We build drones to order for survey crews, about 20 a year, usually one per customer. They want an eight-rotor drone that carries a lidar scanner, folds for the van and can be repaired on site, down to swapping a whole arm without a soldering iron. It should hover 45 minutes with 5 kg aboard. Now and then someone will clamp up to 20 kg straight to the payload rails for a hop of 12 minutes at most. Crews launch from forest tracks, so keep it within 1.7 m across the propeller tips. Folded, with propellers on and payload off, it has to fit a van shelf of 1.7 x 0.85 x 0.35 m. One person lifts it, so 16 kg at most with batteries and scanner. It works in drizzle (IP44) and must survive a 3 g landing with 5 kg while drifting sideways. The pilot must be able to stop all motors even if the autopilot hangs.

Some things are fixed. Our customers' payloads clamp to two 12 mm rails at 165 mm centres. The scanner weighs 1.1 kg, takes 12 V and 20 W, and mounts on a 14 mm pilot with four M3 on a 24 mm circle. With its camera it hangs 125 mm below that face and looks down through a 70 degree cone. Keep the lens at least 120 mm off the ground, and the legs out of the cone. Our field chargers stop at 33.6 V.

I'd like parts and labour under 9,000 euros without the scanner. We have CNC mills and lathes, a laser and press brake, a router, printers and an electronics bench. Moulders, casters, platers, board houses and the usual drone suppliers are a phone call away. We don't lay up or cut composite plate.

## Design

## What the brief loads onto the frame

The mass budget is 12.6 kg with batteries and scanner. Adding up the pieces gives nearer 14.3 kg, an estimate until one is weighed, so I work the loads at 14.3 kg.

- **Flight with 5 kg:** 19.3 kg x 9.81 / 8 = 24 N per rotor.
- **Flight with 20 kg:** 34.3 kg x 9.81 / 8 = 42 N per rotor. The motor gives 64 N at peak.
- **3 g landing with 5 kg:** 2 x 19.3 x 9.81 = 379 N beyond the weight.
- **The same landing, drifting:** one leg takes 284 N upward, 61 mm outboard of its hinge, and just under half of that sideways, 275 mm below it. That makes about 55 N m.

## Fitting eight rotors, a van shelf and a scanner

| Choice | Taken | Alternative | Why it loses |
|---|---|---|---|
| Propellers | 16 in on a 1,115 mm motor circle: 21 mm between discs, 1,521 mm over the tips | 18 in | Overlaps by 30 mm on this circle; with the same gap it needs 1,706 mm |
| | | 17 in | Fits at 1,614 mm, but saves only about 6% of hover power and lengthens every arm |
| Arm fold | Level, fore and aft between two plates | Downward | A 485 mm arm hangs below a 350 mm shelf height |
| Batteries | On top of the hub | Under it | 101 mm of pack lengthens the legs; folded width grows from 751 to about 958 mm |
| Energy | Two packs | Three | 14.3 + 3.4 = 17.7 kg, over the lifting limit |
| Hub plates | Milled 7075, 2.5 mm | Carbon plate | Lighter, but we don't cut it |

The legs fold outward. Inward, each would cross the centre line and meet the other.

## Arms that cannot look locked when they are not

At full thrust the arm brings 64 N x 485.5 mm = 31 N m to its pivot. The plates stand 34 mm apart, so between their mid-planes this becomes a pair of forces of 31 / 0.0365 = 850 N in the plane of the plates, where they are stiff. The 25 x 23 mm carbon tube sees 64 N x 447.5 mm / 435 mm³ = 66 MPa where it leaves the root.

Each root turns on an 8 mm stainless pin. A disc spring presses it down with 740 N, and the drag of about 1.8 N m keeps a folded arm folded. A boss on the root runs in an arc slot in the upper plate, which gives both stops.

For the lock I weigh a threaded knob against a sprung plunger. A knob can look tight when half in. The 5 mm plunger pin snaps 4.5 mm into the root at the flight angle only; just short of it, the root holds the pin and its pull ring down.

Root and motor mount grip the plain tube by friction. Both are clamped with their flat faces on one surface plate, which sets the motor upright.

## Drive and energy

| Item | Needed | Available |
|---|---|---|
| Thrust per rotor, 20 kg | 42 N | 64 N peak |
| Motor current, 5 kg | about 19 A (estimate) | 25 A continuous |
| Motor current, 20 kg | about 33 A (estimate) | 35 A for 12 minutes |
| Speed controller | the same 33 A | 60 A continuous |
| Battery plug, 20 kg | 225 / 2 = 113 A | 180 A |

The controllers step the battery's voltage down, so the 225 A drawn from the packs with 20 kg is less than the eight motor currents added up. Eight cells in series reach the charger's 33.6 V. Two packs of 30 Ah at 28.8 V hold 1,728 Wh. Each controller lies in a window of its motor mount, in the propeller's wash.

## Legs, skids and the scanner's view

At ground level the cone reaches 27 + 152 x tan 35° = 133 mm from its axis. With vertical legs the inner side of the feet would stand at 82 mm. Splayed 13 degrees, it stands at 143 mm. The 271 mm legs put the lens 140 mm up.

Each leg hinges on an M5 bolt, and a lock screw 16 mm away pins it. The drifting landing puts 55 / 0.016 = 3.4 kN on each. Bending of the bolt is estimated at 645 MPa, so it is class 12.9; a stainless A2-70 bolt, which yields at 450, must not replace it. The 645 MPa is for a plain shank. The standard M5 x 35 is threaded from about the middle of the tongue, where its core would see 645 x (5 / 4.02)³ = 1,240 MPa, and class 12.9 yields at 1,080. The bolt needs a plain shank through all 24 mm of the fork, which isn't in the model yet. A milled block between the plates brings the leg's moment into both of them.

## Holding the payload

The rails hang in rubber grommets. With 20 kg on four clamps of its own, each 32 mm inboard of a hanger, a rail sees 50 N x 32 mm / 88 mm³ = 18 MPa. Loaded at its ends instead, 112 mm beyond the hangers, it sees 64 MPa.

The scanner hangs on silicone bushes of 120 N/mm in all. With 5 kg they sag 49 / 120 = 0.4 mm. Their preload lasts to 180 N, above the 147 N of a level 3 g landing with the payload centred under them. A drifting one also tips the payload; that load has still to be worked out.

## Pieces and how they are made

At 20 aircraft a year and 9,000 euros each, tooling has to stay small. That decides for a formed dome and printed brackets instead of injection moulding.

| Pieces | Material | Process | What it asks of the shape |
|---|---|---|---|
| Hub, motor and payload plates, avionics deck | 7075-T6 | milled from sheet | flat, rounded inner corners |
| Arm roots, motor mounts, caps, leg blocks and brackets, T-fittings, hangers, clamps, adapter | 7075-T6 | milled | cutter radii, few set-ups |
| Leg heads | 7075-T6 | turned, then milled | round body, fork slot open at the end |
| Hub ring | 7075-T6 | laser-cut, tapped | one flat outline |
| Posts, sleeves, collars, propeller washers | 7075-T6 | turned | round |
| Pivot pins | stainless 303 | turned | round |
| Leg lock screws | stainless 17-4PH, hardened to H1025 | turned | round |
| Battery tray | 5052-H32 | laser-cut, bent | two straight bends |
| Dome | ASA | vacuum-formed | draft, no undercut |
| Dome brackets, antenna masts, board shroud | PA12 | printed | walls of 1.5 mm or more |
| Foot caps | EPDM | moulded | core pin for the bore |
| Power board | FR4 | etched, placed, varnished | 110 mm disc |
| Insulator; pads | PET; foam | laser-cut | flat |

Tubes, motors, controllers, propellers, packs, avionics, grommets and bushes are bought.

## Leads, rain and stopping

Battery leads go down through the leg blocks to screw terminals on the power board, reached through a hatch. A 12 AWG harness runs past each pivot into its tube, with spare length in waves for the fold. It ends in a keyed plug that passes the 22 mm bore of the root, so an arm comes off without soldering.

The board is varnished and walled in, and the controllers are potted, because the hub itself is open. A gate on the board passes the throttle signals only while the arming button is in and the control receiver's stop line is low. Either one cuts all eight drives without the autopilot.

## Building and servicing it

1. Rails, posts, leg blocks and pivot pins go on the lower plate, then the shroud and the board.
2. The arms drop on their pins, and the upper plate closes the hub.
3. Tray, sockets, avionics deck and antennas follow, then legs and payload.
4. The packs drop between the tray's end lips and are strapped and plugged in. The dome lifts off over the antennas after four thumb screws.

A key reaches the roots' pinch screws from below, so a tube can be changed with the hub shut. Two of the arms must first be swung over a window in the lower plate, with the payload off.

## Check against the brief

| Target | Verdict |
|---|---|
| 45 min hover with 5 kg | **Missed.** At an estimated 2,450 W, 1,728 Wh lasts 38 min with a tenth in reserve. A third pack's 3.4 kg would raise the power to 2,450 W x (22.7 / 19.3)^1.5 = 3,125 W, so even 1.5 x 1,728 Wh would only just last 45 min, and it breaks the lifting limit. Would 38 min do, or 45 min with about 3 kg? |
| 20 kg for 12 min | To be tested; 225 A x 28.8 V x 0.2 h takes 1,296 of the 1,728 Wh, but motor current is close to its limit |
| 1.7 m over the tips | Met, 1,521 mm |
| Shelf 1.7 x 0.85 x 0.35 m | Met, 1,510 x 751 x 299 mm |
| 16 kg | Met by the 12.6 kg budget and by the 14.3 kg estimate; to be weighed |
| 3 g drifting landing | To be tested once the leg bolts have their plain shanks; the leg lock screw sees an estimated 270 MPa, and the skids' 10 mm end tubes see 157 N x 91 mm / 58 mm³ = 246 MPa. A leg that gives way tips the aircraft with its propellers turning, so the lock screw is made of 17-4PH stainless, hardened to H1025, which yields at 1,000 MPa; 303 stainless, at 325, would leave little margin |
| IP44 | Spray: to be tested. Keeping out a 1 mm wire: **missed**, as the 6.7 mm arc slots and the gap round the upper plate lead under the dome and need covers, and the slots in the motors' bells lead to the windings, so the motors must be of a type rated IP44 |
| Stop without the autopilot | Built in; to be tested |
| Arm swap without soldering | Met; for a whole arm with its root, the upper plate must come off. The harness stays behind, soldered to the board; so that a torn one can be changed too, its board end must become a screwed or plugged one, along with the arm fuse |
| Rails, scanner mount, 12 V supply, 33.6 V | Met: 12 mm rails at 2 x 82.5 = 165 mm; 14 mm pilot, four M3 on 24 mm; 12 V x 2 A = 24 W for the scanner's 20 W; 8 x 4.2 = 33.6 V |
| Lens height, clear cone | Met, 140 mm against 120; 143 - 133 = 10 mm beside the cone |
| 9,000 euros | Not costed; bought tubes and motors, the formed dome and printed brackets serve it, but parts and labour must be added up before release |

Weak spots:

- The aluminium plates and the lifting limit cost hover time.
- The 3 g case covers 5 kg only, so a 20 kg load must be set down gently.
- The motor supply has no fuse, since a blown one would drop the aircraft. A short could then set a harness alight. Protection against that is missed: each arm needs its own fuse where its harness leaves the power board; a blown one stops one rotor of eight. It has to blow before the packs cut off, which would drop the aircraft, and crews must be able to change it without a soldering iron. The fuse rating, flight on the remaining rotors and the packs' own cut-off for a short in the main leads have to be worked out and tested.
- The payload must be unscrewed before the aircraft is set down with its legs folded. The 86 mm rubber aerial then hangs lowest and has to bend.

The model that follows still lacks the arm fuses, the harnesses' detachable ends, the plain-shanked leg bolts, the covers under the dome and motors rated IP44. We won't hand over an aircraft until they are in, every test named above is passed and you have answered on the hover time.

design.py (build123d, millimetres) builds the pieces and their assembly, and ends with product, the parts list, where each made piece names the folder of its shop programs. Its other words: bodies: what moves as one, the first standing still; joins: how the copies of a body hold; joints: a tree, each at 0 in the pose drawn; stops: copies that meet at the end of a range; cables: drawn only; order: each copy with the way it comes from, and how far; show: about six seconds of the product at work; carries: the load of its use; yearly: how many are made in a year; spec: the ratings, loads, sizes and flows of such a product; drives: what moves each axis; tools: tool points with their payload; balances: it walks, flies, swims or balances. Part 1 of 3:

FILE: design.py
"""Folding eight-rotor lidar survey drone. +x is forward, the foot caps stand on z = 0."""

import functools
from math import atan, atan2, copysign, cos, degrees, hypot, pi, radians, sin, sqrt, tan

from build123d import *


UP = (Align.CENTER, Align.CENTER, Align.MIN)
DOWN = (Align.CENTER, Align.CENTER, Align.MAX)
SIDES = (1, -1)
M3_CLEAR, M4_CLEAR = 3.4, 4.5

MOTOR_CIRCLE = 1115
ARM_Z = 326
ARM_ANGLES = [45 * k - 22.5 for k in range(8)]
HUB_UP, HUB_DOWN, PLATE_T = 16, 18, 2.5  # from the arm axes to the plates
HUB_GAP, LOWER_TOP, UPPER_Z = HUB_UP + HUB_DOWN, ARM_Z - HUB_DOWN, ARM_Z + HUB_UP
LOWER_Z, UPPER_TOP = LOWER_TOP - PLATE_T, UPPER_Z + PLATE_T
LOWER_CORNERS = [(136, 36), (97, 102), (44, 105)]
POST_D, POST_THREAD_L, SIDE_POST, END_POST_X = 6.35, 9, (11.5, 99), 124
RING_AF, RING_HOLE_AF, RING_T, HATCH_AF = 108, 84, 4.76, 72
VENT_X, VENT = -72, (22, 20)
LEAD_AT, LEAD_HOLE, COAX_AT = (76, 0), 12, (-141, 7)  # payload lead and the lidar's antenna socket
MAIN_Y, MAIN_WINDOW = 84.5, (21, 20, 5)  # all leads between hub and dome
SWITCH_X, BUTTON_D, BUTTON_L, BUTTON_HOLE, KEY_HOLE = -113, 6, 15, 6.2, 3.9
AERIAL_AT, AERIAL_L = ((94, 0), (-96, 0)), (86, 31)  # quarter waves of 868 MHz and 2.4 GHz

# Arm fold, measured from the pivot along the arm; all of it but the lock lies between the plates
PIVOT_R = 72
END_FOLD, SIDE_FOLD = 21.5, 65
PIN_D, PIN_PLAY_D, PIN_THREAD_L, SPIGOT_D, SPIGOT_L, LEAD_IN = 8, 0.04, 9, 6, 2.3, 0.5
SHIM_D, SHIM_T = 18, 0.5
SPRING_T, SPRING_FREE_H, SPRING_H = 0.8, 1.3, 0.95  # a disc spring presses each root on its shim with 740 N; the drag, about 1.8 N m, keeps a folded arm folded
ROOT_UP, ROOT_DOWN = HUB_UP - SPRING_H, HUB_DOWN - SHIM_T
ROOT_W, ROOT_TAIL, ROOT_END, ROOT_CHAMFER = 30, 9, 38, 5.5
EAR_Y, EAR_H, EAR_START, THROAT_H = 22.5, 13, 17, 13
PINCH_X, PINCH_Y, SLIT = (19.5, 28), 18.2, 1.2
STOP_X, STOP_D, STOP_H, STOP_SLOT, STOP_PLAY = 28, 6, 2.8, 6.7, 0.05
TUBE_D, TUBE_BORE, TUBE_START, LEAD_BORE = 25, 23, 6, 22
LOCK_X, PLUNGER_PIN, PLUNGER_STROKE, PLUNGER_HOLE = 31, 5, 5, 5.1  # the root's chamfer presses the sprung pin down; it snaps in at the flight angle, and only then is its ring up
PLUNGER_THREAD, PLUNGER_THREAD_L, PLUNGER_L, PULL_RING = 8, 8, 8, (17, 1.4)
LOCK_NUT_D, LOCK_NUT_H, LOCK_NUT_SHANK, LOCK_NUT_HOLE, LOCK_NUT_GRIP = 12.7, 5.5, 2.2, 10.5, 0.09

# Motor mount, measured from the motor axis and the arm axis
MOTOR_X = MOTOR_CIRCLE / 2 - PIVOT_R
COLLAR_D, COLLAR_START, COLLAR_END, SPLIT = 29, -58, -28, 0.4
LUG_START, LUG_END, LUG_Y, LUG_TOP, LUG_SEAT, CAP_SPOT_D = -52, -37, 21.5, 7, 5.5, 6
CAP_SCREWS = [(x, s * 17.5) for x in (-48, -41) for s in SIDES]
TRAY_TOP, TRAY_EDGE, TRAY_CHAMFER = 10, [(-19, 26), (19, 26), (34, 8)], 1
PLATE_SCREWS = [(sx * 15, sy * 21) for sx in SIDES for sy in SIDES]
WINDOW = [(-31.5, 7, 3.3), (-25, 7, 3), (-18, 16.5, 4), (19.5, 16.5, 4), (29, 5, 4)]  # corners and their radii
MOTOR_PLATE_T, LEAD_X, NOTCH_W = 2.5, -20.5, 13
ESC_X, ESC, ESC_FLANGE = 4, (34, 28, 6), (49, 1.5)  # the speed controller lies in the window, its flange on the mount in the propeller's wash
ESC_SCREWS = [(0, s * 21) for s in SIDES]
MOTOR_PLUG_X, MOTOR_PLUG, MOTOR_PLUG_PITCH = -54, (36, 21, 10.5), 10
MOTOR_Z = TRAY_TOP + MOTOR_PLATE_T
ARM_TUBE_L = MOTOR_X + COLLAR_END - TUBE_START

# Motor, measured from its mounting face: four M3 on a 25 mm circle
MOTOR_D, MOTOR_PCD, MOTOR_BASE_D, MOTOR_BASE_H = 55, 25, 36, 6
BAND_Z, BAND_TOP, BELL_TOP, PROP_Z = 9.5, 23.5, 31.5, 36.5
SEAT_D, SEAT_T, MOTOR_TAP_L, BELL_TAP_L = 30, 2.5, 6, 7.5
STACK_D, STACK_Z, STACK_H, STACK_BORE, TEETH, MAGNETS = 48, 10.5, 12, 19, 12, 14
YOKE_T, AIR_GAP, MAGNET = 1.8, 0.4, (1.4, 8)  # the steel ring behind the magnets; each magnet's thickness and width
SHAFT_D, BEARING_D, BEARING_W, BEARING_Z = 6, 15, 5, (2.5, 18)  # 696 bearings

PROP_D, PROP_PITCH, PROP_HUB_D, PROP_HUB_H, PROP_PILOT, PROP_HOLES = 406, 137, 25, 8, 4, 12
BLADE = [(9, 15, 6.5, 4), (22, 21, 5.5, 13), (42, 34, 4.4, 20), (70, 42, 3.6, None), (110, 38, 2.9, None), (150, 29, 2.1, None), (185, 19, 1.4, None), (PROP_D / 2, 8, 0.9, None)]  # radius, chord, thickness, angle
PROP_ANGLES = [125, 85, 45, 144, 48, 109, 119, 25]
WASHER_D, WASHER_T = 22, 2

# Legs, measured from the pivot
LEG_L, LEG_SPLAY, LEG_Y, FOOT_D = 271, 13, 93.5, 22
LEG_FOLD = 90 - LEG_SPLAY
LEG_Z = FOOT_D / 2 + LEG_L * cos(radians(LEG_SPLAY))
HEAD_D, HEAD_FLATS, HEAD_L, FORK_GAP, FORK_DEPTH, SOCKET_FLOOR = 29, 24, 56, 12.2, 23, 26
TONGUE_T, TONGUE_R, LEG_LOCK_R = 12, 22.9, 16
LEG_BOLT_D, LEG_BOLT_L, LEG_BOLT_HOLE, LEG_NUT = 5, 35, 5.1, (8, 4.7, 1.5)  # the nut: across flats, height, collar
LOCK_HEAD_D, LOCK_HEAD_H, LOCK_KEY, LOCK_KEY_L, LOCK_THREAD, LOCK_PITCH, LOCK_RELIEF = 12, 8, 3, 3, 8, 1, (6.6, 2)  # fine thread
DOG_D, DOG_HOLE, LOCK_SEAT_D, O_RING, O_RING_GAP = 6.7, 6.8, 7.6, (6.5, 1.8), 1.5
LANYARD_Z, LANYARD_GROOVE = 1, (9, 1.5)  # the eye of a wire lanyard turns in this groove of the lock screw's head
LEG_REACH, LEG_DOG_L = (HEAD_FLATS - TONGUE_T) / 2 + O_RING_GAP, 17  # reach: from the head to the face in which the cone seats
BLOCK_IN, BLOCK_W, BLOCK_FLOOR, BLOCK_BAR, BLOCK_RELIEF = 57.5, 23, 8, (29, 6), 1.5  # a block between the plates takes each leg's moment
CHANNEL_W, CHANNEL_END = 18, 95  # the leads' way through the block
FLANGE_W, FLANGE_T, FLANGE_IN, FLANGE_OUT, FLANGE_SCREW, TONGUE_BACK = 32, 4, BLOCK_IN - LEG_Y, 11, (6, 62), -23
FORK_LEAD_IN = 1
TEE_H, TEE_FLOOR, TEE_CROSS_D, TEE_SCREW = 38, 10, 20, (17.5, 32)
TEE_LUG_W, TEE_LUG_Y, TEE_SLIT_Y = 10, 21.5, 11.5
LEG_TUBE_L = LEG_L - SOCKET_FLOOR - TEE_FLOOR
SKID_L, SKID_D, SKID_BORE, SKID_TUBE_L = 400, 16, 14, 172
END_D, END_BORE, END_START = 10, 8, 72
SKID_COLLAR_D, SKID_COLLAR_L = 17, 13
FOOT_L, FOOT_FLOOR, RUBBER_GRIP, BOND = 39, 6, 0.5, 0.1

RAIL_D, RAIL_BORE, RAIL_L, RAIL_Y, RAIL_DROP = 12, 10, 400, 82.5, 11
RAIL_Z = LOWER_Z - RAIL_DROP
HANGER_X, HANGER_T, HANGER_EYE, HANGER_SCREW_Y, GROMMET_LIP = 88, 6, 16, 13, 1.5
RAIL_COLLAR = (18, RAIL_D + BOND, 6)  # one each side of the front hanger holds a rail lengthwise
RAIL_WAY, RAIL_SAG = 14, 0.5  # a loaded rail stays clear of the leg bracket
CLAMP_X, CLAMP_T, CLAMP_H, CLAMP_W, CLAMP_SCREW_Y = 56, 8, 18, 32, 11.5
CRADLE_TOP = RAIL_Z - CLAMP_H / 2
CRADLE_Z = CRADLE_TOP - PLATE_T
DAMPER_XY, DAMPER_D, DAMPER_H, DAMPER_FREE_H, DAMPER_HOLE, SLEEVE_D = 30, 16, 6, 7.5, 10, 6  # 120 N/mm in all; the preload lasts to 180 N
DAMPER_SLEEVE = (SLEEVE_D, 4.2, 2 * DAMPER_H + PLATE_T)
ADAPTER_TOP, ADAPTER_T, ADAPTER_BOSS_D, ADAPTER_H = CRADLE_Z - DAMPER_H, 5, 38, 12
NECK_D, NECK_H, NECK_PCD, NECK_TAP_L, NECK_PILOT, PILOT_H = 34, 14, 24, 10, 14, 2
XT_AT, XT = (40, 0), (22, 16, 8)

# Lidar, measured from its underside below the neck
SCANNER_REAR, SCANNER_FRONT, SCANNER_W, SCANNER_H = -56, 37, 66, 99
SCANNER_Z = ADAPTER_TOP - ADAPTER_H - NECK_H - SCANNER_H
CAMERA_L, CAMERA_Z, CAMERA_H, LENS_D, LENS_H = 58, 10, 30, 53, 22
LENS_X = SCANNER_REAR - CAMERA_L / 2
PRISM_X, PRISM_D, PRISM_H, PRISM_Z, EYE_D, EYE_T = 6, 50, 10, (8, 22), 54, 2
LIDAR_PLUG, LIDAR_PLUG_L, LIDAR_SMA = (-21, 69), 32, (17, 67)
COVER_X, COVER_TOP = -19, 80  # seams of the ribbed cover
SIDE_SCREWS, REAR_SCREWS = [(32, 6), (-8, 6), (32, 77), (-16, 77), (-16, 55), (-16, 23), (-52.5, 32), (-52.5, 14)], [(5, 53), (15, 53)]

DOME_X, DOME_A, DOME_B, DOME_FULLNESS, DOME_WALL = -11, 144, 113, 3.1, 1.55
DOME_ROWS = [(341, 1), (355, 0.98), (375, 0.953), (400, 0.917), (430, 0.867), (445, 0.83), (456, 0.79), (466, 0.735), (474, 0.65), (478.5, 0.54), (480.5, 0.41), (481, 0.3)]  # height, share of the rim
DOME_RIM, DOME_TOP = DOME_ROWS[0][0], DOME_ROWS[-1][0]
KNOB_X, KNOB_Z, KNOB_SHARE = 109, *DOME_ROWS[1]
DOME_LEAN = 10.4
BRACKET_SCREWS, BRACKET_GAP, INSERT_L = [(-7.6, s * 6.5) for s in SIDES], 0.45, 5
TOE_W, TOE_T, TOE_REACH, TOE_PLAY = 8, 1.5, 3.7, 0.2  # each bracket's toe passes a notch in the plate; the dome's rim lands on it, with its holes at the inserts
ANTENNA_X, ANTENNA_D, ANTENNA_H = (-108, -25), 25, 37.5
STUD_D, STUD_PITCH, STUD_L, STUD_HOLE = 6.35, 0.706, 11.4, 6.5  # SMA, 1/4-36, long bulkhead
MAST_WALL, MAST_EAR_Y, MAST_EAR_T, MAST_WINDOW = 2, 16.5, 3.5, (10, 9)  # the antennas stand on the deck and the dome lifts off over them
MAST_HOLE, SEAL_D, SEAL_GRIP, SEAL_LIP = 27.5, 30, 0.8, 0.7

# Under the dome
SPACER_H, TRAY_T, PAD_T, DECK_POST_L, DECK_T, TAPE_T = 2, 1.52, 4, 108, 2.5, 2  # the pad of firm foam holds the packs 1.8 above the pivot screws' heads
TRAY_SPACER = (9, 4.3, SPACER_H)
TRAY_Z = UPPER_TOP + SPACER_H
TRAY_FACE = TRAY_Z + TRAY_T
PACK_Z, DECK_Z = TRAY_FACE + PAD_T, TRAY_FACE + DECK_POST_L
DECK_TOP = DECK_Z + DECK_T
MAST_H = DOME_TOP - DECK_TOP
CELL_D, CELL_PITCH, CELL_ROWS, HOLDER_R, PACK_W = 21.4, 21.7, (11, 10, 10, 9, 8), 11.3, 74
PACK_L = (CELL_ROWS[0] - 1) * CELL_PITCH + 2 * HOLDER_R
TERMINAL_AT, TERMINAL, GUARD = (80, 52), (14, 9, 20), (14, 50, 54)  # where the leads leave; the protection board's housing
LIP_X, LIP_W, LIP_CATCH, LIP_R = PACK_L / 2 + 0.5, 112, 2.8, 1.6  # the tray's end stops: a pack is lifted over one and drops in between them
STRAP_X, STRAP_W, STRAP_T = 47, 20, 1.2
DECK_POST, DECK_ENDS, DECK_W, FINGER_W = (18, 78.5), (-114, 51), 44, 8
SOCKET, SOCKET_Y, SOCKET_SCREW_X, SOCKET_H, PLUG_H, POLE_X = (26, 13), 89.5, 19, 26, 20, 5
POLE_D, POLE_L, POLE_DEPTH, POLE_KEY = 8, 11, 12, (6, 3)  # a rib beside the plus pin lets the plug in one way only
AUTOPILOT_X, AUTOPILOT, RECEIVER_X, RECEIVER = 22, (54, 39, 16), sum(ANTENNA_X) / 2, (44, 36, 10)
RADIO_X, RADIO_Y, TELEMETRY, RC = -50, 89.5, (48, 12, 30), (40, 10, 22)

# Power board
BOARD_D, BOARD_T, BOARD_LIFT, BOARD_SCREW_R, INSULATOR_T = 110, 2, 3, 49, 0.5
BOARD_Z = LOWER_TOP + BOARD_LIFT
BOARD_TOP = BOARD_Z + BOARD_T
ARM_PADS = [(48, 2.9), (41, 2.9), (35.5, 1), (33, 1)]  # plus, minus, throttle and ground of each arm's harness: radius and hole
STUD_AT, STUD_H, STUD_PINS, STUD_PIN_PITCH, STUD_PIN_HOLE = (9, 7.5), 10, 5, 2.54, 1.5  # four press-fit screw terminals for the battery leads' lugs
LOOM_SOCKET, SUPPLY_SOCKETS, STOP_SOCKET = (-25, 25), ((19, 19), (19, -19)), (-19, -19)
SHROUD_D, SHROUD_WALL, SHROUD_H = 114, 1.8, HUB_GAP - INSULATOR_T - 0.2


def polar(r, angle, origin=(0, 0)):
    return (origin[0] + r * cos(radians(angle)), origin[1] + r * sin(radians(angle)))


def four(x, y):
    return [(sx * x, sy * y) for sx in SIDES for sy in SIDES]


def diagonal(r):
    return [polar(r, 45 + 90 * k) for k in range(4)]


def fold_of(angle):
    """The signed turn that lays the arm at this angle fore and aft."""
    size = END_FOLD if abs(cos(radians(angle))) > 0.5 else SIDE_FOLD
    return -copysign(size, sin(radians(2 * angle)))


def outline(corners):
    """A face through corners (x, y, radius)."""
    with BuildSketch() as face:
        Polygon(*[c[:2] for c in corners], align=None)
        for x, y, r in corners:
            if r:
                fillet(face.vertices().sort_by_distance((x, y, 0))[0], r)
    return face.sketch if face.sketch.faces()[0].normal_at().Z > 0 else Sketch([-f for f in face.sketch.faces()])


def both_sides(half):
    """Corners above the x axis, followed by their mirror images."""
    return half + [(x, -y, r) for x, y, r in reversed(half)]


def half_section(points):
    """A face of (radius, height) points, to revolve about z."""
    with BuildSketch(Plane.XZ) as face:
        Polygon(*points, align=None)
    return face.sketch


def dome_outline(a, b, count):
    """Points round the dome's plan, a full oval, about its own centre."""
    turns = [2 * pi * k / count for k in range(count)]
    reach = [(abs(cos(t)) ** DOME_FULLNESS + abs(sin(t)) ** DOME_FULLNESS) ** (-1 / DOME_FULLNESS) for t in turns]
    return [(a * r * cos(t), b * r * sin(t)) for r, t in zip(reach, turns)]


def knob_spot(sx, sy):
    """Where a thumb screw meets the dome, and the heading of the wall's normal there."""
    a, b, n = DOME_A * KNOB_SHARE, DOME_B * KNOB_SHARE, DOME_FULLNESS
    y = b * (1 - (KNOB_X / a) ** n) ** (1 / n)
    return DOME_X + sx * KNOB_X, sy * y, degrees(atan2(sy * (y / b) ** (n - 1) / b, sx * (KNOB_X / a) ** (n - 1) / a))


PIVOTS = [polar(PIVOT_R, a) for a in ARM_ANGLES]
LOCKS = [polar(PIVOT_R + LOCK_X, a) for a in ARM_ANGLES]
KEY_HOLES = [polar(PINCH_Y, a + 90, polar(PIVOT_R + x, a)) for a in ARM_ANGLES if a % 180 != 112.5 for x in PINCH_X]  # two arms swing over a window instead, with the payload off
POSTS = four(*SIDE_POST) + [(s * END_POST_X, 0) for s in SIDES]  # two screws in each leg block, and the end posts
BOARD_SCREWS = diagonal(BOARD_SCREW_R)
HANGER_SCREWS = [p for s in SIDES for p in four(HANGER_X, RAIL_Y + s * HANGER_SCREW_Y)]
FLANGE_SCREWS = four(*FLANGE_SCREW)
KNOBS = [knob_spot(sx, sy) for sx in SIDES for sy in SIDES]
DOME_SCREWS = [polar(v, turn + 90, polar(u, turn, (x, y))) for x, y, turn in KNOBS for u, v in BRACKET_SCREWS]
CLAMP_SCREWS = [p for s in SIDES for p in four(CLAMP_X, RAIL_Y + s * CLAMP_SCREW_Y)]
DAMPERS = four(DAMPER_XY, DAMPER_XY)


# ---------------------------------------------------------------- hub


def octagon(across):
    return outline([(*polar(across / 2 / cos(pi / 8), a), 8) for a in ARM_ANGLES])


def lower_plate_plan():
    with BuildSketch() as plan:
        add(outline(both_sides([(x, y, 6) for x, y in LOWER_CORNERS] + [(-x, y, 6) for x, y in reversed(LOWER_CORNERS)])))
        add(octagon(RING_HOLE_AF), mode=Mode.SUBTRACT)
        with Locations((VENT_X, 0)):
            RectangleRounded(*VENT, 5, mode=Mode.SUBTRACT)
        for sx, sy in four(1, 1):
            add(outline([(sx * x, sy * y, 4) for x, y in ((51, 52), (71, 48), (74, 66), (52, 84))]), mode=Mode.SUBTRACT)
    return plan.sketch


def make_lower_plate():
    with BuildPart() as plate:
        extrude(lower_plate_plan(), PLATE_T)
        for places, d in ((PIVOTS, SPIGOT_D), (LOCKS, LOCK_NUT_HOLE), ([(SWITCH_X, 0)], BUTTON_HOLE), ([LEAD_AT], LEAD_HOLE), (AERIAL_AT, STUD_HOLE), (KEY_HOLES, KEY_HOLE),
                          (POSTS + BOARD_SCREWS + HANGER_SCREWS + FLANGE_SCREWS, M3_CLEAR)):
            with Locations(*places):
                Hole(d / 2)
    return plate.part


def upper_plate_plan():
    inset = degrees(((STOP_SLOT - STOP_D) / 2 - STOP_PLAY) / STOP_X)
    with BuildSketch() as plan:
        add(outline([(DOME_X + x, y, 20) for x, y in dome_outline(DOME_A - 3.6, DOME_B - 3.6, 32)]))
        for pivot, angle in zip(PIVOTS, ARM_ANGLES):  # the ends of each slot stop its arm
            fold = fold_of(angle)
            turns = (copysign(inset, fold), fold / 2, fold - copysign(inset, fold))
            with Locations(pivot):
                SlotArc(Edge.make_three_point_arc(*[polar(STOP_X, angle + t) for t in turns]), STOP_SLOT, mode=Mode.SUBTRACT)
        add(octagon(HATCH_AF), mode=Mode.SUBTRACT)
        with Locations((0, MAIN_Y), (0, -MAIN_Y)):
            RectangleRounded(*MAIN_WINDOW, mode=Mode.SUBTRACT)
        with Locations(*[Location((x, y, 0), (0, 0, turn)) for x, y, turn in KNOBS]):
            RectangleRounded(2 * TOE_REACH + 1, TOE_W + 3, 3.4, mode=Mode.SUBTRACT)
    return plan.sketch


def make_upper_plate():
    with BuildPart() as plate:
        extrude(upper_plate_plan(), PLATE_T)
        for places, d in ((PIVOTS, SPIGOT_D), ([COAX_AT], STUD_HOLE), (POSTS + DOME_SCREWS, M3_CLEAR)):
            with Locations(*places):
                Hole(d / 2)
    return plate.part


def hub_ring_plan():
    with BuildSketch() as plan:
        add(octagon(RING_AF))
        add(octagon(RING_HOLE_AF), mode=Mode.SUBTRACT)
    return plan.sketch


def make_hub_ring():
    with BuildPart() as ring:
        extrude(hub_ring_plan(), RING_T)
        with Locations(*BOARD_SCREWS):
            Hole(1.5)
    return ring.part


def post(length):
    """A round post, tapped M3 at both ends."""
    with BuildPart() as bar:
        Cylinder(POST_D / 2, length, align=UP)
        chamfer(bar.edges().filter_by(GeomType.CIRCLE), 0.3)
        for end in (Plane.XY.offset(length), Plane((0, 0, 0), z_dir=(0, 0, -1))):
            with Locations(end):
                Cylinder(1.5, POST_THREAD_L, align=DOWN, mode=Mode.SUBTRACT)
                Cylinder(1.25, POST_THREAD_L + 3, align=DOWN, mode=Mode.SUBTRACT)
    return bar.part


def make_hub_post():
    return post(HUB_GAP)


def make_deck_post():
    return post(DECK_POST_L)


def leg_block_plan():
    (w, t), y = BLOCK_BAR, SIDE_POST[1]
    half = [(BLOCK_W / 2, BLOCK_IN, 1), (BLOCK_W / 2, y - 7, 5), (w / 2, y - 2, 2), (w / 2, y + t / 2, 2)]
    return outline(half + [(-x, y, r) for x, y, r in reversed(half)])


def channel_plan():
    """Runs out through the block's inner end."""
    return outline([(s * CHANNEL_W / 2, y, 5) for s, y in ((1, BLOCK_IN - 6), (1, CHANNEL_END), (-1, CHANNEL_END), (-1, BLOCK_IN - 6))])


def make_leg_block():
    """The leg bracket is screwed to it through the lower plate, and its bar to the upper plate."""
    with BuildPart() as block:
        extrude(leg_block_plan(), HUB_GAP)
        extrude(Plane.XY.offset(BLOCK_FLOOR) * channel_plan(), HUB_GAP, mode=Mode.SUBTRACT)
        with Locations((0, SIDE_POST[1] - BLOCK_BAR[1] / 2, HUB_GAP - BLOCK_RELIEF)):  # room for the grommet
            Box(2 * BLOCK_W, LEG_Y, BLOCK_RELIEF, align=(Align.CENTER, Align.MAX, Align.MIN), mode=Mode.SUBTRACT)
        for s in SIDES:
            with Locations((s * FLANGE_SCREW[0], FLANGE_SCREW[1], 0)):
                Cylinder(1.5, BLOCK_FLOOR, align=UP, mode=Mode.SUBTRACT)
            with Locations(*[Plane((s * SIDE_POST[0], SIDE_POST[1], z), z_dir=(0, 0, up)) for z, up in ((HUB_GAP, 1), (0, -1))]):
                Cylinder(1.5, POST_THREAD_L, align=DOWN, mode=Mode.SUBTRACT)
                Cylinder(1.25, POST_THREAD_L + 3, align=DOWN, mode=Mode.SUBTRACT)
    return block.part


def make_pivot_pin():
    with BuildPart() as pin:
        Cylinder((PIN_D - PIN_PLAY_D) / 2, HUB_GAP)
        Cylinder((SPIGOT_D - PIN_PLAY_D) / 2, HUB_GAP + 2 * SPIGOT_L)
        chamfer([e for e in pin.edges().filter_by(GeomType.CIRCLE) if e.radius > SPIGOT_D / 2], 0.3)
        chamfer([e for e in pin.edges().filter_by(GeomType.CIRCLE) if abs(e.center().Z) > HUB_GAP / 2 + 1], LEAD_IN)
        for s in SIDES:
            with Locations(Plane((0, 0, s * (HUB_GAP / 2 + SPIGOT_L)), z_dir=(0, 0, s))):
                Cylinder(2, PIN_THREAD_L, align=DOWN, mode=Mode.SUBTRACT)
                Cylinder(1.65, PIN_THREAD_L + 3.5, align=DOWN, mode=Mode.SUBTRACT)
    return pin.part


def sleeve(outer, bore, length):
    with BuildPart() as ring:
        Cylinder(outer / 2, length, align=UP)
        Hole(bore / 2)
    return ring.part


def make_tray_spacer():
    return sleeve(*TRAY_SPACER)


def make_damper_sleeve():
    return sleeve(*DAMPER_SLEEVE)


def make_rail_collar():
    return sleeve(*RAIL_COLLAR)


def make_fold_spring():
    """At its free height, small end down."""
    a, b, rise = PIN_D / 2 + 0.1, SHIM_D / 2, SPRING_FREE_H - SPRING_T
    with BuildPart() as spring:
        revolve(half_section([(a, 0), (b, rise), (b, SPRING_FREE_H), (a, SPRING_T)]), Axis.Z)
    return spring.part


def lock_profile():
    """(radius, height) from the dog's tip to the thread."""
    tip = -LEG_REACH - LEG_DOG_L
    return [(DOG_D / 2 - 0.5, tip), (DOG_D / 2, tip + 0.5), (DOG_D / 2, -LEG_REACH - (LOCK_SEAT_D - DOG_D) / 2), (LOCK_THREAD / 2, (LOCK_THREAD - LOCK_SEAT_D) / 2 - LEG_REACH)]


def make_leg_lock_screw():
    """Its dog passes through the tongue into the far cheek, and the cone behind it presses the play out; an O-ring under the head keeps it from shaking loose."""
    r, (neck, relief), (groove, width) = LOCK_HEAD_D / 2, LOCK_RELIEF, LANYARD_GROOVE
    head = [(r, 0), (r, LANYARD_Z), (groove / 2, LANYARD_Z), (groove / 2, LANYARD_Z + width), (r, LANYARD_Z + width), (r, LOCK_HEAD_H - 0.5), (r - 0.5, LOCK_HEAD_H)]
    with BuildPart() as screw:
        revolve(half_section([(0, -LEG_REACH - LEG_DOG_L), *lock_profile(), (LOCK_THREAD / 2, -relief), (neck / 2, -relief), (neck / 2, 0), *head, (0, LOCK_HEAD_H)]), Axis.Z)
        with Locations((0, 0, LOCK_HEAD_H)):
            Hole(LOCK_KEY / 2, LOCK_KEY_L + 1)
        with BuildSketch(Plane.XY.offset(LOCK_HEAD_H)):
            RegularPolygon(LOCK_KEY / 2 + 0.03, 6, major_radius=False)
        extrude(amount=-LOCK_KEY_L, mode=Mode.SUBTRACT)
    return screw.part


def make_lock_ring():
    with BuildPart() as ring:
        Torus(sum(O_RING) / 2, O_RING[1] / 2)
    return ring.part


def make_lock_nut():
    """Clinched into the lower plate from below."""
    with BuildPart() as nut:
        Cylinder(LOCK_NUT_D / 2, LOCK_NUT_H, align=DOWN)
        Cylinder((LOCK_NUT_HOLE + LOCK_NUT_GRIP) / 2, LOCK_NUT_SHANK, align=UP)
        chamfer(nut.edges().sort_by(Axis.Z)[-1], 0.3)
        Hole(PLUNGER_THREAD / 2)
    return nut.part


def make_lock_plunger():
    """The body of the index plunger, from the face that seats on the nut."""
    with BuildPart() as body:
        Cylinder(PLUNGER_THREAD / 2, PLUNGER_THREAD_L, align=UP)
        Cylinder(PLUNGER_THREAD / 2, PLUNGER_L, align=DOWN)
        with BuildSketch():
            RegularPolygon(5, 6, major_radius=False)
        extrude(amount=-PLUNGER_L / 2)
        with Locations((0, 0, PLUNGER_THREAD_L)):
            CounterBoreHole(1.55, PLUNGER_PIN / 2 + 0.01, 2 * PLUNGER_STROKE)
    return body.part


def make_lock_pin():
    """The plunger's pin, stem and pull ring; its spring lies round the stem."""
    r, tip, back, (ring, wire) = PLUNGER_PIN / 2 - 0.02, PLUNGER_THREAD_L + PLUNGER_STROKE, PLUNGER_THREAD_L - PLUNGER_STROKE, PULL_RING
    with BuildPart() as pin:
        revolve(half_section([(0, tip), (r - 0.4, tip), (r, tip - 0.4), (r, back), (1.5, back), (1.5, -PLUNGER_L), (3, -PLUNGER_L), (3, -PLUNGER_L - 4), (0, -PLUNGER_L - 4)]), Axis.Z)
        with Locations(Plane.YZ), Locations((0, -PLUNGER_L - 2 - ring / 2)):
            Torus(ring / 2, wire / 2)
    return pin.part


# ---------------------------------------------------------------- arm


def root_plan(ear):
    """The root from above, with or without its pinch ear."""
    half = ROOT_W / 2
    side = [(ROOT_END, EAR_Y, 2), (EAR_START, EAR_Y, 3), (EAR_START - 10, half, 7)] if ear else [(ROOT_END, half, 0)]
    return outline([(-ROOT_TAIL, -half, 12), (ROOT_END, -half, 0), *side, (-ROOT_TAIL, half, 12)])


def make_arm_root():
    along = Plane.YZ.offset(ROOT_END)
    with BuildPart() as root:
        extrude(Plane.XY.offset(-ROOT_DOWN) * root_plan(False), ROOT_DOWN + ROOT_UP)
        with BuildSketch(Plane.YZ):
            with Locations(*[(s * ROOT_W / 2, z) for s in SIDES for z in (ROOT_UP, -ROOT_DOWN)]):
                RegularPolygon(ROOT_CHAMFER, 4)
        extrude(amount=ROOT_END, both=True, mode=Mode.SUBTRACT)
        extrude(root_plan(True), EAR_H / 2, both=True)
        with Locations(along):
            Hole(LEAD_BORE / 2)
            CounterSinkHole(TUBE_D / 2 + 0.01, TUBE_D / 2 + 0.4, ROOT_END - TUBE_START, 90)
        with Locations((STOP_X, 0, ROOT_UP)):
            Cylinder(STOP_D / 2, STOP_H, align=UP)
        chamfer(root.edges().sort_by(Axis.Z)[-1], LEAD_IN)
        for x, d, depth in ((0, PIN_D, HUB_GAP), (LOCK_X, PLUNGER_HOLE, ROOT_DOWN)):
            with Locations(Plane((x, 0, -ROOT_DOWN), z_dir=(0, 0, -1))):
                CounterSinkHole(d / 2, d / 2 + 0.4, depth, 90)
        with Locations(*[(x, PINCH_Y, 0) for x in PINCH_X]):
            Hole(1.5)
            Cylinder(M3_CLEAR / 2, EAR_H, align=DOWN, mode=Mode.SUBTRACT)
        with Locations((0, EAR_Y, 0)):
            Box(3 * ROOT_END, 2 * (EAR_Y - PIN_D / 2 - 2), SLIT, mode=Mode.SUBTRACT)
        Box(ROOT_TAIL, 2 * ROOT_W, THROAT_H, align=(Align.MAX, Align.CENTER, Align.CENTER), mode=Mode.SUBTRACT)  # the leads swing here as the arm folds
    return root.part


def mount_plan(tray, end=COLLAR_END):
    """Collar and lugs from above, with or without the motor's tray."""
    r = COLLAR_D / 2
    collar = [(COLLAR_START, r, 0), (LUG_START, r, 3.3), (LUG_START, LUG_Y, 3), (LUG_END, LUG_Y, 3), (LUG_END, r, 3.3)]
    return outline(both_sides(collar + ([(COLLAR_END, r, 3.3)] + [(x, y, 5) for x, y in TRAY_EDGE] if tray else [(end, r, 0)])))


def mount_window():
    return outline(both_sides(WINDOW))


def tray_rim():
    """The line of the chamfer under the tray, carried on past the collar."""
    return outline(both_sides([(COLLAR_START - 10, TRAY_EDGE[0][1], 5)] + [(x, y, 5) for x, y in TRAY_EDGE[1:]]))


def collar_section():
    """Half the collar with its lugs, seen along the arm."""
    with BuildSketch() as section:
        Circle(COLLAR_D / 2)
        Rectangle(2 * LUG_Y + 2, 2 * LUG_TOP)
        fillet([v for v in section.vertices() if abs(v.X) < COLLAR_D / 2 and abs(abs(v.Y) - LUG_TOP) < 0.01], 5)
        Circle(TUBE_D / 2, mode=Mode.SUBTRACT)
        split(bisect_by=Plane.XZ.offset(-SPLIT), keep=Keep.BOTTOM)
    return section.sketch


def make_motor_mount():
    with BuildPart() as mount:
        extrude(Plane.XY.offset(SPLIT) * tray_rim(), TRAY_TOP - SPLIT)
        chamfer(mount.edges().group_by(Axis.Z)[0], TRAY_CHAMFER)
        split(bisect_by=Plane.YZ.offset(COLLAR_END))
        extrude(Plane.YZ.offset(COLLAR_START) * collar_section(), COLLAR_END - COLLAR_START)
        extrude(mount_plan(True), COLLAR_D, mode=Mode.INTERSECT)
        extrude(mount_window(), COLLAR_D, mode=Mode.SUBTRACT)
        with Locations(*CAP_SCREWS, *PLATE_SCREWS, *ESC_SCREWS):
            Hole(1.5)
    return mount.part


def make_mount_cap():
    with BuildPart() as cap:
        extrude(Plane.YZ.offset(COLLAR_START) * collar_section(), COLLAR_END - COLLAR_START)
        extrude(mount_plan(False), COLLAR_D, mode=Mode.INTERSECT)
        with Locations(*[(x, y, LUG_SEAT) for x, y in CAP_SCREWS]):
            Hole(M3_CLEAR / 2)
            Cylinder(CAP_SPOT_D / 2, COLLAR_D, align=UP, mode=Mode.SUBTRACT)
    return cap.part


def motor_plate_plan():
    """The notch lets the plate slide off the motor's leads."""
    rear, notch = COLLAR_END + 1, NOTCH_W / 2
    with BuildSketch() as plan:
        add(outline(both_sides([(LEAD_X + 2.5, notch, 3.5), (rear, notch, 1), (rear, COLLAR_D / 2 + 1, 2)] + [(x, y, 5) for x, y in TRAY_EDGE])))
        Circle(6, mode=Mode.SUBTRACT)
    return plan.sketch


def make_motor_plate():
    with BuildPart() as plate:
        extrude(motor_plate_plan(), MOTOR_PLATE_T)
        with Locations(*PLATE_SCREWS, *diagonal(MOTOR_PCD / 2)):
            Hole(M3_CLEAR / 2)
    return plate.part


def make_motor_plug():
    """A mated pair with two power poles and two signal pins; it hangs on its leads in the tube, and passes tube and root."""
    with BuildPart() as plug:
        with BuildSketch(Plane.YZ):
            SlotOverall(*MOTOR_PLUG[1:])
        extrude(amount=MOTOR_PLUG[0] / 2, both=True)
    return plug.part


def make_speed_controller():
    """Potted on an aluminium flange that carries its transistors."""
    width, t = ESC_FLANGE
    with BuildPart() as controller:
        with BuildSketch():
            with Locations((ESC_X, 0)):
                RectangleRounded(ESC[0], width, 5)
        extrude(amount=-t)
        with BuildSketch():
            with Locations((ESC_X, 0)):
                RectangleRounded(*ESC[:2], 3)
        extrude(amount=ESC[2])
        chamfer(controller.edges().group_by(Axis.Z)[-1], 0.5)
        with Locations(*ESC_SCREWS):
            Hole(M3_CLEAR / 2)
    return controller.part


# ---------------------------------------------------------------- motor (one bought unit) and propeller


def make_motor_base():
    r, seat, step, (low, high) = MOTOR_BASE_D / 2, BEARING_D / 2, BEARING_D / 2 - 1, BEARING_Z
    top = high + BEARING_W
    with BuildPart() as base:
        revolve(half_section([(seat, 0), (r - 1, 0), (r, 1), (r, MOTOR_BASE_H), (12, MOTOR_BASE_H + 1.5), (12, STACK_Z), (STACK_BORE / 2, STACK_Z), (STACK_BORE / 2, top),
                              (seat, top), (seat, high), (step, high), (step, low + BEARING_W), (seat, low + BEARING_W)]), Axis.Z)
        with Locations(*diagonal(MOTOR_PCD / 2)):
            Cylinder(1.5, MOTOR_TAP_L, align=UP, mode=Mode.SUBTRACT)
    return base.part


def make_motor_stator():
    with BuildPart() as stack:
        with BuildSketch(Plane.XY.offset(STACK_Z)):
            Circle(STACK_D / 2)
            with PolarLocations(0, TEETH, 180 / TEETH):
                Polygon((13.5, -1.8), (22, -4), (22.4, -0.9), (25, -0.9), (25, 0.9), (22.4, 0.9), (22, 4), (13.5, 1.8), align=None, mode=Mode.SUBTRACT)
            Circle(STACK_BORE / 2, mode=Mode.SUBTRACT)
        extrude(amount=STACK_H)
    return stack.part


def make_motor_winding():
    """Twelve coils round the teeth, and the ring that links them."""
    with BuildPart() as winding:
        with BuildSketch(Plane.YZ.offset(14.5)):
            with Locations((0, STACK_Z + STACK_H / 2)):
                RectangleRounded(7.2, STACK_H + 5, 2.5)
                Rectangle(3.9, STACK_H, mode=Mode.SUBTRACT)
        one = extrude(amount=7.5, mode=Mode.PRIVATE)
        with Locations((0, 0, STACK_Z - 2)):
            add(sleeve(33, 28, 1.5))
        with PolarLocations(0, TEETH):
            add(one)
    return winding.part


def make_motor_bearing():
    a, b, w = SHAFT_D / 2, BEARING_D / 2, BEARING_W
    with BuildPart() as bearing:
        revolve(half_section([(a, 0), (4.4, 0), (4.4, 0.4), (6.3, 0.4), (6.3, 0), (b, 0), (b, w), (6.3, w), (6.3, w - 0.4), (4.4, w - 0.4), (4.4, w), (a, w)]), Axis.Z)
    return bearing.part


def make_motor_magnet_ring():
    with BuildPart() as ring:
        with BuildSketch(Plane.XY.offset(BAND_Z)):
            Circle(MOTOR_D / 2)
            Circle(MOTOR_D / 2 - YOKE_T, mode=Mode.SUBTRACT)
        extrude(amount=BAND_TOP - BAND_Z)
        with Locations((0, 0, STACK_Z)), PolarLocations(STACK_D / 2 + AIR_GAP, MAGNETS):
            Box(*MAGNET, STACK_H, align=(Align.MIN, Align.CENTER, Align.MIN))
    return ring.part


def make_motor_bell():
    r, seat, boss = MOTOR_D / 2, SEAT_D / 2, BEARING_Z[1] + BEARING_W + 0.05
    with BuildPart() as bell:
        revolve(half_section([(r, BAND_TOP), (r - 0.5, BAND_TOP + 1.5), (21, BELL_TOP - 0.5), (10, BELL_TOP), (10, PROP_Z - SEAT_T), (seat, PROP_Z - SEAT_T), (seat, PROP_Z), (SHAFT_D / 2, PROP_Z),
                              (SHAFT_D / 2, boss), (4.3, boss), (4.3, boss + 1), (8, boss + 1), (10, BELL_TOP - 2), (20.5, BELL_TOP - 2.2), (r - 1.5, BAND_TOP)]), Axis.Z)
        with BuildSketch():
            with PolarLocations(17.5, 6, 30):
                SlotOverall(12, 6.5, rotation=90)
        extrude(amount=BELL_TOP, mode=Mode.SUBTRACT)
        with Locations(*[(s * PROP_HOLES / 2, 0, PROP_Z) for s in SIDES]):
            Hole(1.5, BELL_TAP_L)
    return bell.part


def make_motor_shaft():
    """With its retaining ring under the lower bearing, and the propeller's pilot on top."""
    r, clip, top = SHAFT_D / 2, BEARING_Z[0] - 0.05, PROP_Z + PROP_HUB_H + WASHER_T - 0.5
    with BuildPart() as shaft:
        revolve(half_section([(0, 0.5), (r, 0.5), (r, clip - 0.7), (4.3, clip - 0.7), (4.3, clip), (r - 0.01, clip), (r - 0.01, clip + BEARING_Z[1] + 2.6), (r, clip + BEARING_Z[1] + 2.6), (r, PROP_Z - 0.2),
                              (PROP_PILOT / 2 - 0.02, PROP_Z - 0.2), (PROP_PILOT / 2 - 0.02, top - 0.4), (PROP_PILOT / 2 - 0.4, top), (0, top)]), Axis.Z)
    return shaft.part


def aerofoil(r, chord, thick, angle):
    """A cambered blade section at radius r; without an angle it follows the pitch."""
    angle = degrees(atan(PROP_PITCH / (2 * pi * r))) if angle is None else angle
    camber = 0.04 * chord * min(r / 70, 1)
    rows = [(1, 0.08), (0.75, 0.56), (0.5, 0.9), (0.28, 1), (0.1, 0.76)]  # from the trailing edge: place, share of the thickness
    side = lambda s: [((0.42 - u) * chord, 4 * camber * u * (1 - u) - camber / 2 + s * share * thick / 2) for u, share in rows]
    points = side(1) + [(0.42 * chord, -camber / 2)] + side(-1)[::-1]
    with BuildSketch(Plane((r, 0, PROP_HUB_H / 2), x_dir=(0, cos(radians(angle)), sin(radians(angle))), z_dir=(1, 0, 0))) as section:
        with BuildLine():
            Spline(*points)
            Line(points[-1], points[0])
        make_face()
    return section.sketch


@functools.cache
def make_propeller_ccw():
    with BuildPart() as propeller:
        blade = loft([aerofoil(*row) for row in BLADE], mode=Mode.PRIVATE)
        Cylinder(PROP_HUB_D / 2, PROP_HUB_H, align=UP)
        with PolarLocations(0, 2):
            add(blade)
        Hole(PROP_PILOT / 2)
        with GridLocations(PROP_HOLES, 0, 2, 1):
            Hole(1.6)
    return propeller.part


def make_propeller_cw():
    with BuildPart() as propeller:
        add(make_propeller_ccw())
        mirror(about=Plane.XZ, mode=Mode.REPLACE)
    return propeller.part


def make_propeller_washer():
    with BuildPart() as washer:
        Cylinder(WASHER_D / 2, WASHER_T, align=UP)
        chamfer(washer.edges().sort_by(Axis.Z)[-1], 0.8)
        Hole(PROP_PILOT / 2 + 0.05)
        with GridLocations(PROP_HOLES, 0, 2, 1):
            Hole(1.6)
    return washer.part


# ---------------------------------------------------------------- legs

LEG_LOCKS = [polar(LEG_LOCK_R, a) for a in (-LEG_FOLD, 0)]  # down and folded
BRACKET_TOP = LOWER_Z - LEG_Z
BRACKET_RAIL = (RAIL_Y - LEG_Y, RAIL_Z - RAIL_SAG - LEG_Z)
BRACKET_HOLES = [(s * x, y - LEG_Y) for x, y in (SIDE_POST, FLANGE_SCREW) for s in SIDES]
FORK_TIP = sqrt(HEAD_D ** 2 - FORK_GAP ** 2) / 2


def tongue_plan():
    """The bracket along the skid. The flats at both ends of the arc stop the fork."""
    corner = polar(TONGUE_R / cos(radians(LEG_FOLD / 2)), -LEG_FOLD / 2)
    heel = polar(12, -LEG_FOLD - 90, polar(TONGUE_R, -LEG_FOLD))
    under = BRACKET_TOP - FLANGE_T
    return outline([(FLANGE_IN, BRACKET_TOP, 0), (FLANGE_IN, under, 0), (TONGUE_BACK, under, 5), (TONGUE_BACK, 12, 8), (*heel, 2), (*corner, TONGUE_R), (TONGUE_R, 12, 2),
                    (FLANGE_OUT, under, 7), (FLANGE_OUT, BRACKET_TOP, 0)])


def make_leg_bracket():
    with BuildPart() as bracket:
        extrude(Plane.YZ * tongue_plan(), FLANGE_W / 2, both=True)
        with Locations(*[(s * (TONGUE_T + FLANGE_W) / 2, 0, BRACKET_TOP - FLANGE_T) for s in SIDES]):
            Box(FLANGE_W, 80, 80, align=DOWN, mode=Mode.SUBTRACT)
        for places, d in (([(0, 0)], LEG_BOLT_HOLE), ([BRACKET_RAIL], RAIL_WAY)):
            with Locations(Plane.YZ), Locations(*places):
                Hole(d / 2)
        with Locations(*[Plane((s * TONGUE_T / 2, *p), z_dir=(s, 0, 0)) for s in SIDES for p in LEG_LOCKS]):
            CounterSinkHole(DOG_HOLE / 2, LOCK_SEAT_D / 2, TONGUE_T, 90)
        with Locations(*BRACKET_HOLES):
            Hole(M3_CLEAR / 2)
    return bracket.part


def make_leg_head():
    with BuildPart() as head:
        with BuildSketch(Plane.XZ):
            with BuildLine():
                Polyline((0, HEAD_D / 2), (0, -HEAD_L), (HEAD_D / 2 - 0.8, -HEAD_L), (HEAD_D / 2, 0.8 - HEAD_L), (HEAD_D / 2, 0))
                CenterArc((0, 0), HEAD_D / 2, 0, 90)
            make_face()
        revolve(axis=Axis.Z)
        with Locations(Plane((0, 0, -HEAD_L), z_dir=(0, 0, -1))):
            CounterSinkHole(TUBE_D / 2 + BOND, TUBE_D / 2 + 0.6, HEAD_L - SOCKET_FLOOR, 90)
        with Locations((0, 0, -FORK_DEPTH)):
            Box(FORK_GAP, 40, 40, align=UP, mode=Mode.SUBTRACT)
            with GridLocations(HEAD_FLATS + 10, 0, 2, 1):
                Box(10, 40, 40, align=UP, mode=Mode.SUBTRACT)
        with BuildSketch(Plane.XZ):
            with Locations((0, FORK_TIP - FORK_LEAD_IN - FORK_GAP / 2 + HEAD_D)):
                RegularPolygon(HEAD_D, 4)
        extrude(amount=HEAD_D, both=True, mode=Mode.SUBTRACT)
        with Locations(Plane.YZ):
            Hole(LEG_BOLT_HOLE / 2)
            with Locations((0, -LEG_LOCK_R)):
                Hole(DOG_HOLE / 2)
                Cylinder(LOCK_THREAD / 2, HEAD_D, align=UP, mode=Mode.SUBTRACT)
    return head.part


def tee_plan():
    """The socket and its pinch lug, from above."""
    with BuildSketch() as plan:
        Circle(HEAD_D / 2)
        Rectangle(TEE_LUG_W, TEE_LUG_Y, align=(Align.CENTER, Align.MAX))
        fillet([v for v in plan.vertices() if -HEAD_D / 2 < v.Y < -HEAD_D / 4], 6.7)
    return plan.sketch


def tee_section():
    """Along the skid: round under it, widening to the socket, and out to the lug."""
    r, side, flare, top, lug = TEE_CROSS_D / 2, HEAD_D / 2 + 0.5, 20, TEE_H + 1, TEE_SCREW[1] - 5
    keel, shoulder = -r / sin(radians(flare)), (side - r / cos(radians(flare))) / tan(radians(flare))
    return outline([(0, keel, r), (side, shoulder, 0), (side, top, 0), (-TEE_LUG_Y - 1, top, 0), (-TEE_LUG_Y - 1, lug, 0), (-side, lug - 4, 5), (-side, shoulder, 0)])


def make_t_fitting():
    y, z = TEE_SCREW
    with BuildPart() as tee:
        extrude(Plane.XY.offset(TEE_H) * tee_plan(), -TEE_H - TEE_CROSS_D)
        extrude(Plane.YZ * tee_section(), HEAD_D, both=True, mode=Mode.INTERSECT)
        with Locations((0, 0, TEE_H)):
            CounterSinkHole(TUBE_D / 2 + 0.02, TUBE_D / 2 + 0.4, TEE_H - TEE_FLOOR, 90)
        with Locations(Plane.YZ):
            Hole(SKID_D / 2 + BOND)
        with Locations(Plane((-TEE_LUG_W / 2, -y, z), z_dir=(-1, 0, 0))):
            Hole(1.5)
            Hole(M3_CLEAR / 2, TEE_LUG_W / 2)
            Cylinder(CAP_SPOT_D / 2, HEAD_D, align=UP, mode=Mode.SUBTRACT)
        with Locations((0, -TEE_SLIT_Y, 0)):
            Box(SLIT, HEAD_D, 3 * TEE_H, align=(Align.CENTER, Align.MAX, Align.CENTER), mode=Mode.SUBTRACT)
    return tee.part


def skid_collar_profile():
    r, spigot, inside = SKID_COLLAR_D / 2, SKID_BORE / 2 - BOND / 2, END_START - SKID_TUBE_L / 2
    return [(spigot - 0.5, inside), (spigot, inside + 0.5), (spigot, 0), (r, 0), (r, SKID_COLLAR_L - 5), (r - 2, SKID_COLLAR_L)]


def make_skid_collar():
    profile = skid_collar_profile()
    with BuildPart() as collar:
        revolve(half_section([(0, profile[0][1]), *profile, (0, SKID_COLLAR_L)]), Axis.Z)
        Hole(END_D / 2 + BOND / 2)
    return collar.part


def make_foot_cap():
    r, bore = FOOT_D / 2, (END_D - RUBBER_GRIP) / 2
    with BuildPart() as cap:
        revolve(Plane.XZ * outline([(bore, 0, 0), (7.5, 0, 1), (7.5, 4, 1), (r, 9, 5), (r, 18, 1), (r - 1.5, 19.5, 0.6), (r, 21, 1), (r, 29, 5), (8, 33, 1), (8, FOOT_L, 3), (0, FOOT_L, 0),
                                    (0, FOOT_L - FOOT_FLOOR, 0), (bore, FOOT_L - FOOT_FLOOR, 0)]), Axis.Z)
    return cap.part

# ---------------------------------------------------------------- rails and payload


def hanger_plan():
    w, r = HANGER_SCREW_Y + 4, HANGER_EYE / 2 + 3
    return outline([(w, RAIL_DROP, 0), (-w, RAIL_DROP, 0), (-w, w - r * sqrt(2), 3), (0, -r * sqrt(2), r), (w, w - r * sqrt(2), 3)])


def make_rail_hanger():
    with BuildPart() as hanger:
        extrude(hanger_plan(), HANGER_T / 2, both=True)
        Hole(HANGER_EYE / 2)
        with Locations(*[Plane((s * HANGER_SCREW_Y, RAIL_DROP, 0), z_dir=(0, 1, 0)) for s in SIDES]):
            Hole(1.5, 2 * RAIL_DROP)
    return hanger.part


def rubber_grommet(bore, hole, wall):
    a, b, c, h = bore / 2, hole / 2, hole / 2 + 1.5, wall / 2
    with BuildPart() as grommet:
        revolve(half_section([(a, -h - GROMMET_LIP), (c - 0.7, -h - GROMMET_LIP), (c, -h), (b, -h), (b, h), (c, h), (c - 0.7, h + GROMMET_LIP), (a, h + GROMMET_LIP)]), Axis.Z)
    return grommet.part


def make_rail_grommet():
    return rubber_grommet(RAIL_D - RUBBER_GRIP, HANGER_EYE, HANGER_T)


def make_lead_grommet():
    return rubber_grommet(LEAD_HOLE - 4, LEAD_HOLE, PLATE_T)


def make_battery_grommet():
    w, h, r = MAIN_WINDOW
    with BuildPart() as grommet:
        with BuildSketch():
            RectangleRounded(w + 2.4, h + 2.4, r + 1.2)
        extrude(amount=PLATE_T / 2 + 1, both=True)
        with BuildSketch():
            Rectangle(2 * w, 2 * h)
            RectangleRounded(w, h, r, mode=Mode.SUBTRACT)
        extrude(amount=PLATE_T / 2, both=True, mode=Mode.SUBTRACT)
        with BuildSketch():
            RectangleRounded(w - 2, h - 2, r - 1)
        extrude(amount=PLATE_T + 1, both=True, mode=Mode.SUBTRACT)
    return grommet.part


def clamp_plan():
    w, h = CLAMP_W / 2, CLAMP_H / 2
    return outline([(-w, -h, 1), (w, -h, 1), (w, h, 2), (-w, h, 2)])


def make_rail_clamp():
    with BuildPart() as clamp:
        extrude(clamp_plan(), CLAMP_T / 2, both=True)
        Hole(RAIL_D / 2 + 0.01)
        with Locations(*[Plane((s * CLAMP_SCREW_Y, 0, 0), z_dir=(0, 1, 0)) for s in SIDES]):
            Hole(1.5)
        with Locations(Plane((CLAMP_SCREW_Y, 0, 0), z_dir=(0, -1, 0))):
            Cylinder(M3_CLEAR / 2, CLAMP_H, align=UP, mode=Mode.SUBTRACT)
        Box(CLAMP_W, SLIT, CLAMP_T, align=(Align.MIN, Align.CENTER, Align.CENTER), mode=Mode.SUBTRACT)
    return clamp.part


def payload_plate_plan():
    quarter = [(44, 34, 8), (CLAMP_X + 7, 64, 8), (CLAMP_X + 7, RAIL_Y + 17, 4), (CLAMP_X - 7, RAIL_Y + 17, 4), (CLAMP_X - 9, 70, 8), (26, 52, 8)]
    with BuildSketch() as plan:
        add(outline(both_sides(quarter + [(-x, y, r) for x, y, r in reversed(quarter)])))
        Circle(18, mode=Mode.SUBTRACT)
    return plan.sketch


def make_payload_plate():
    with BuildPart() as plate:
        extrude(payload_plate_plan(), PLATE_T)
        for places, d in ((CLAMP_SCREWS, M3_CLEAR), (DAMPERS, DAMPER_HOLE)):
            with Locations(*places):
                Hole(d / 2)
    return plate.part


def make_damper():
    """One of the two T-section rubbers that face each other through the payload plate, at its free height."""
    a, b, c, squeeze = SLEEVE_D / 2, DAMPER_HOLE / 2, DAMPER_D / 2, (DAMPER_FREE_H - DAMPER_H) / 2
    with BuildPart() as rubber:
        revolve(half_section([(a, -1.2), (b, -1.2), (b, -squeeze), (c, -squeeze), (c, DAMPER_H - 1), (c - 1, DAMPER_H + squeeze), (a, DAMPER_H + squeeze)]), Axis.Z)
    return rubber.part


def adapter_plan():
    tip = DAMPER_XY + 8
    arm = [(ADAPTER_BOSS_D / 2 + 4, 0, 12), (tip + 3, DAMPER_XY, 7), (DAMPER_XY, tip + 3, 7)]
    return outline([(*polar(hypot(x, y), degrees(atan2(y, x)) + 90 * k), r) for k in range(4) for x, y, r in arm])


def make_payload_adapter():
    with BuildPart() as adapter:
        extrude(adapter_plan(), -ADAPTER_T)
        Cylinder(ADAPTER_BOSS_D / 2, ADAPTER_H, align=DOWN)
        Cylinder(NECK_PILOT / 2 - 0.05, ADAPTER_H + PILOT_H, align=DOWN)
        Hole(5)
        with Locations(*diagonal(NECK_PCD / 2)):
            Hole(M3_CLEAR / 2)
        with Locations(*DAMPERS):
            Hole(2)
    return adapter.part


def make_lidar_scanner():
    length, top = SCANNER_FRONT - SCANNER_REAR, SCANNER_H + NECK_H
    with BuildPart() as scanner:
        with Locations((SCANNER_REAR + length / 2, 0, 0)):
            Box(length, SCANNER_W, SCANNER_H, align=UP)
        chamfer(scanner.edges(), 1)
        for s in SIDES:  # cooling ribs, the slanted grooves above them, the covers' seams and their screws
            with BuildSketch(Plane.XZ.offset(s * SCANNER_W / 2)):
                for middle, count in ((-36.5, 7), (12, 12)):
                    with Locations((middle, 40)), GridLocations(4, 0, count, 1):
                        Rectangle(1.8, 73)
                with Locations((-45, 84), (-40, 87), (-32.5, 88), (-22, 88)):
                    Rectangle(1.2, 20, rotation=58)
                with Locations((COVER_X, COVER_TOP)):
                    Rectangle(length, 0.8, align=(Align.MIN, Align.MAX))
                    Rectangle(0.6, COVER_TOP, align=(Align.MIN, Align.MAX))
                with Locations((-45, 36)):
                    Rectangle(16, 0.6)
                with Locations(*SIDE_SCREWS):
                    Circle(1.9)
            extrude(amount=1.2, both=True, mode=Mode.SUBTRACT)
            with Locations(*[Plane((x, s * (SCANNER_W / 2 - 1.2), z), z_dir=(0, s, 0)) for x, z in SIDE_SCREWS]):
                Cylinder(1.5, 0.8, align=UP)
                Hole(0.6, 0.8)
        with Locations((0, 0, SCANNER_H)):
            Cylinder(NECK_D / 2, NECK_H, align=UP)
        with Locations((0, 0, top)):
            Hole(NECK_PILOT / 2, PILOT_H + 0.5)
            with Locations(*diagonal(NECK_PCD / 2)):
                Hole(1.5, NECK_TAP_L)
        with Locations(Plane((SCANNER_REAR, 0, 0), x_dir=(0, 1, 0), z_dir=(-1, 0, 0))):  # sockets, button, data port and card slot
            for (y, z), d, h in ((LIDAR_SMA, 6.4, 8), ((0, 65), 8, 2), (LIDAR_PLUG, 12, 2)):
                with Locations((y, -z)):
                    Cylinder(d / 2, h, align=UP)
            with Locations((-19, -51), (-19, -45)):
                Box(9, 3, 6, mode=Mode.SUBTRACT)
            with Locations(*[(y, -z) for y, z in REAR_SCREWS]):
                Hole(1, 1)
        with Locations((PRISM_X, 0, 0)):
            Cylinder(EYE_D / 2, EYE_T, align=UP, mode=Mode.SUBTRACT)
            Cylinder(PRISM_D / 2 - 2, 60, align=UP, mode=Mode.SUBTRACT)
            with Locations(*[(0, 0, z - 0.05) for z in PRISM_Z]):
                Cylinder(PRISM_D / 2 + 0.03, PRISM_H + 0.1, align=UP, mode=Mode.SUBTRACT)
    return scanner.part


def make_lidar_prism():
    """A glass wedge in the hollow rotor of its motor."""
    with BuildPart() as prism:
        Cylinder(PRISM_D / 2, PRISM_H, align=UP)
        with Locations(Location((0, 0, PRISM_H / 2), (0, 9, 0))):
            Cylinder(PRISM_D / 2 - 4, PRISM_H, align=UP, mode=Mode.SUBTRACT)
    return prism.part


def make_lidar_window():
    with BuildPart() as window:
        Cylinder(EYE_D / 2, EYE_T, align=UP)
    return window.part


def make_lidar_camera():
    with BuildPart() as camera:
        Box(CAMERA_L, SCANNER_W, CAMERA_H, align=UP)
        chamfer(camera.edges(), 0.8)
        with BuildSketch(Plane.XZ.offset(SCANNER_W / 2)):  # the card door's seam
            with Locations((2, 11)):
                Rectangle(42, 0.6)
            with Locations((2, 10)):
                Rectangle(8, 2)
        extrude(amount=-0.6, mode=Mode.SUBTRACT)
    return camera.part


def make_lidar_lens():
    r = LENS_D / 2
    rings = [p for z in (6, 11, 16) for p in ((r, -z), (r - 0.5, -z - 0.4), (r, -z - 0.8))]
    with BuildPart() as lens:
        revolve(half_section([(0, 0), (r, 0), *rings, (r, 1 - LENS_H), (r - 1, -LENS_H), (r - 3, -LENS_H), (r - 3, 3 - LENS_H), (0, 3 - LENS_H)]), Axis.Z)
        with Locations((0, -r, 0)):  # the slit of its clamping sleeve
            Box(0.8, 1.6, LENS_H, align=DOWN, mode=Mode.SUBTRACT)
    return lens.part


def make_lidar_lens_glass():
    with BuildPart() as glass:
        Cylinder(LENS_D / 2 - 3, 2, align=DOWN)
    return glass.part
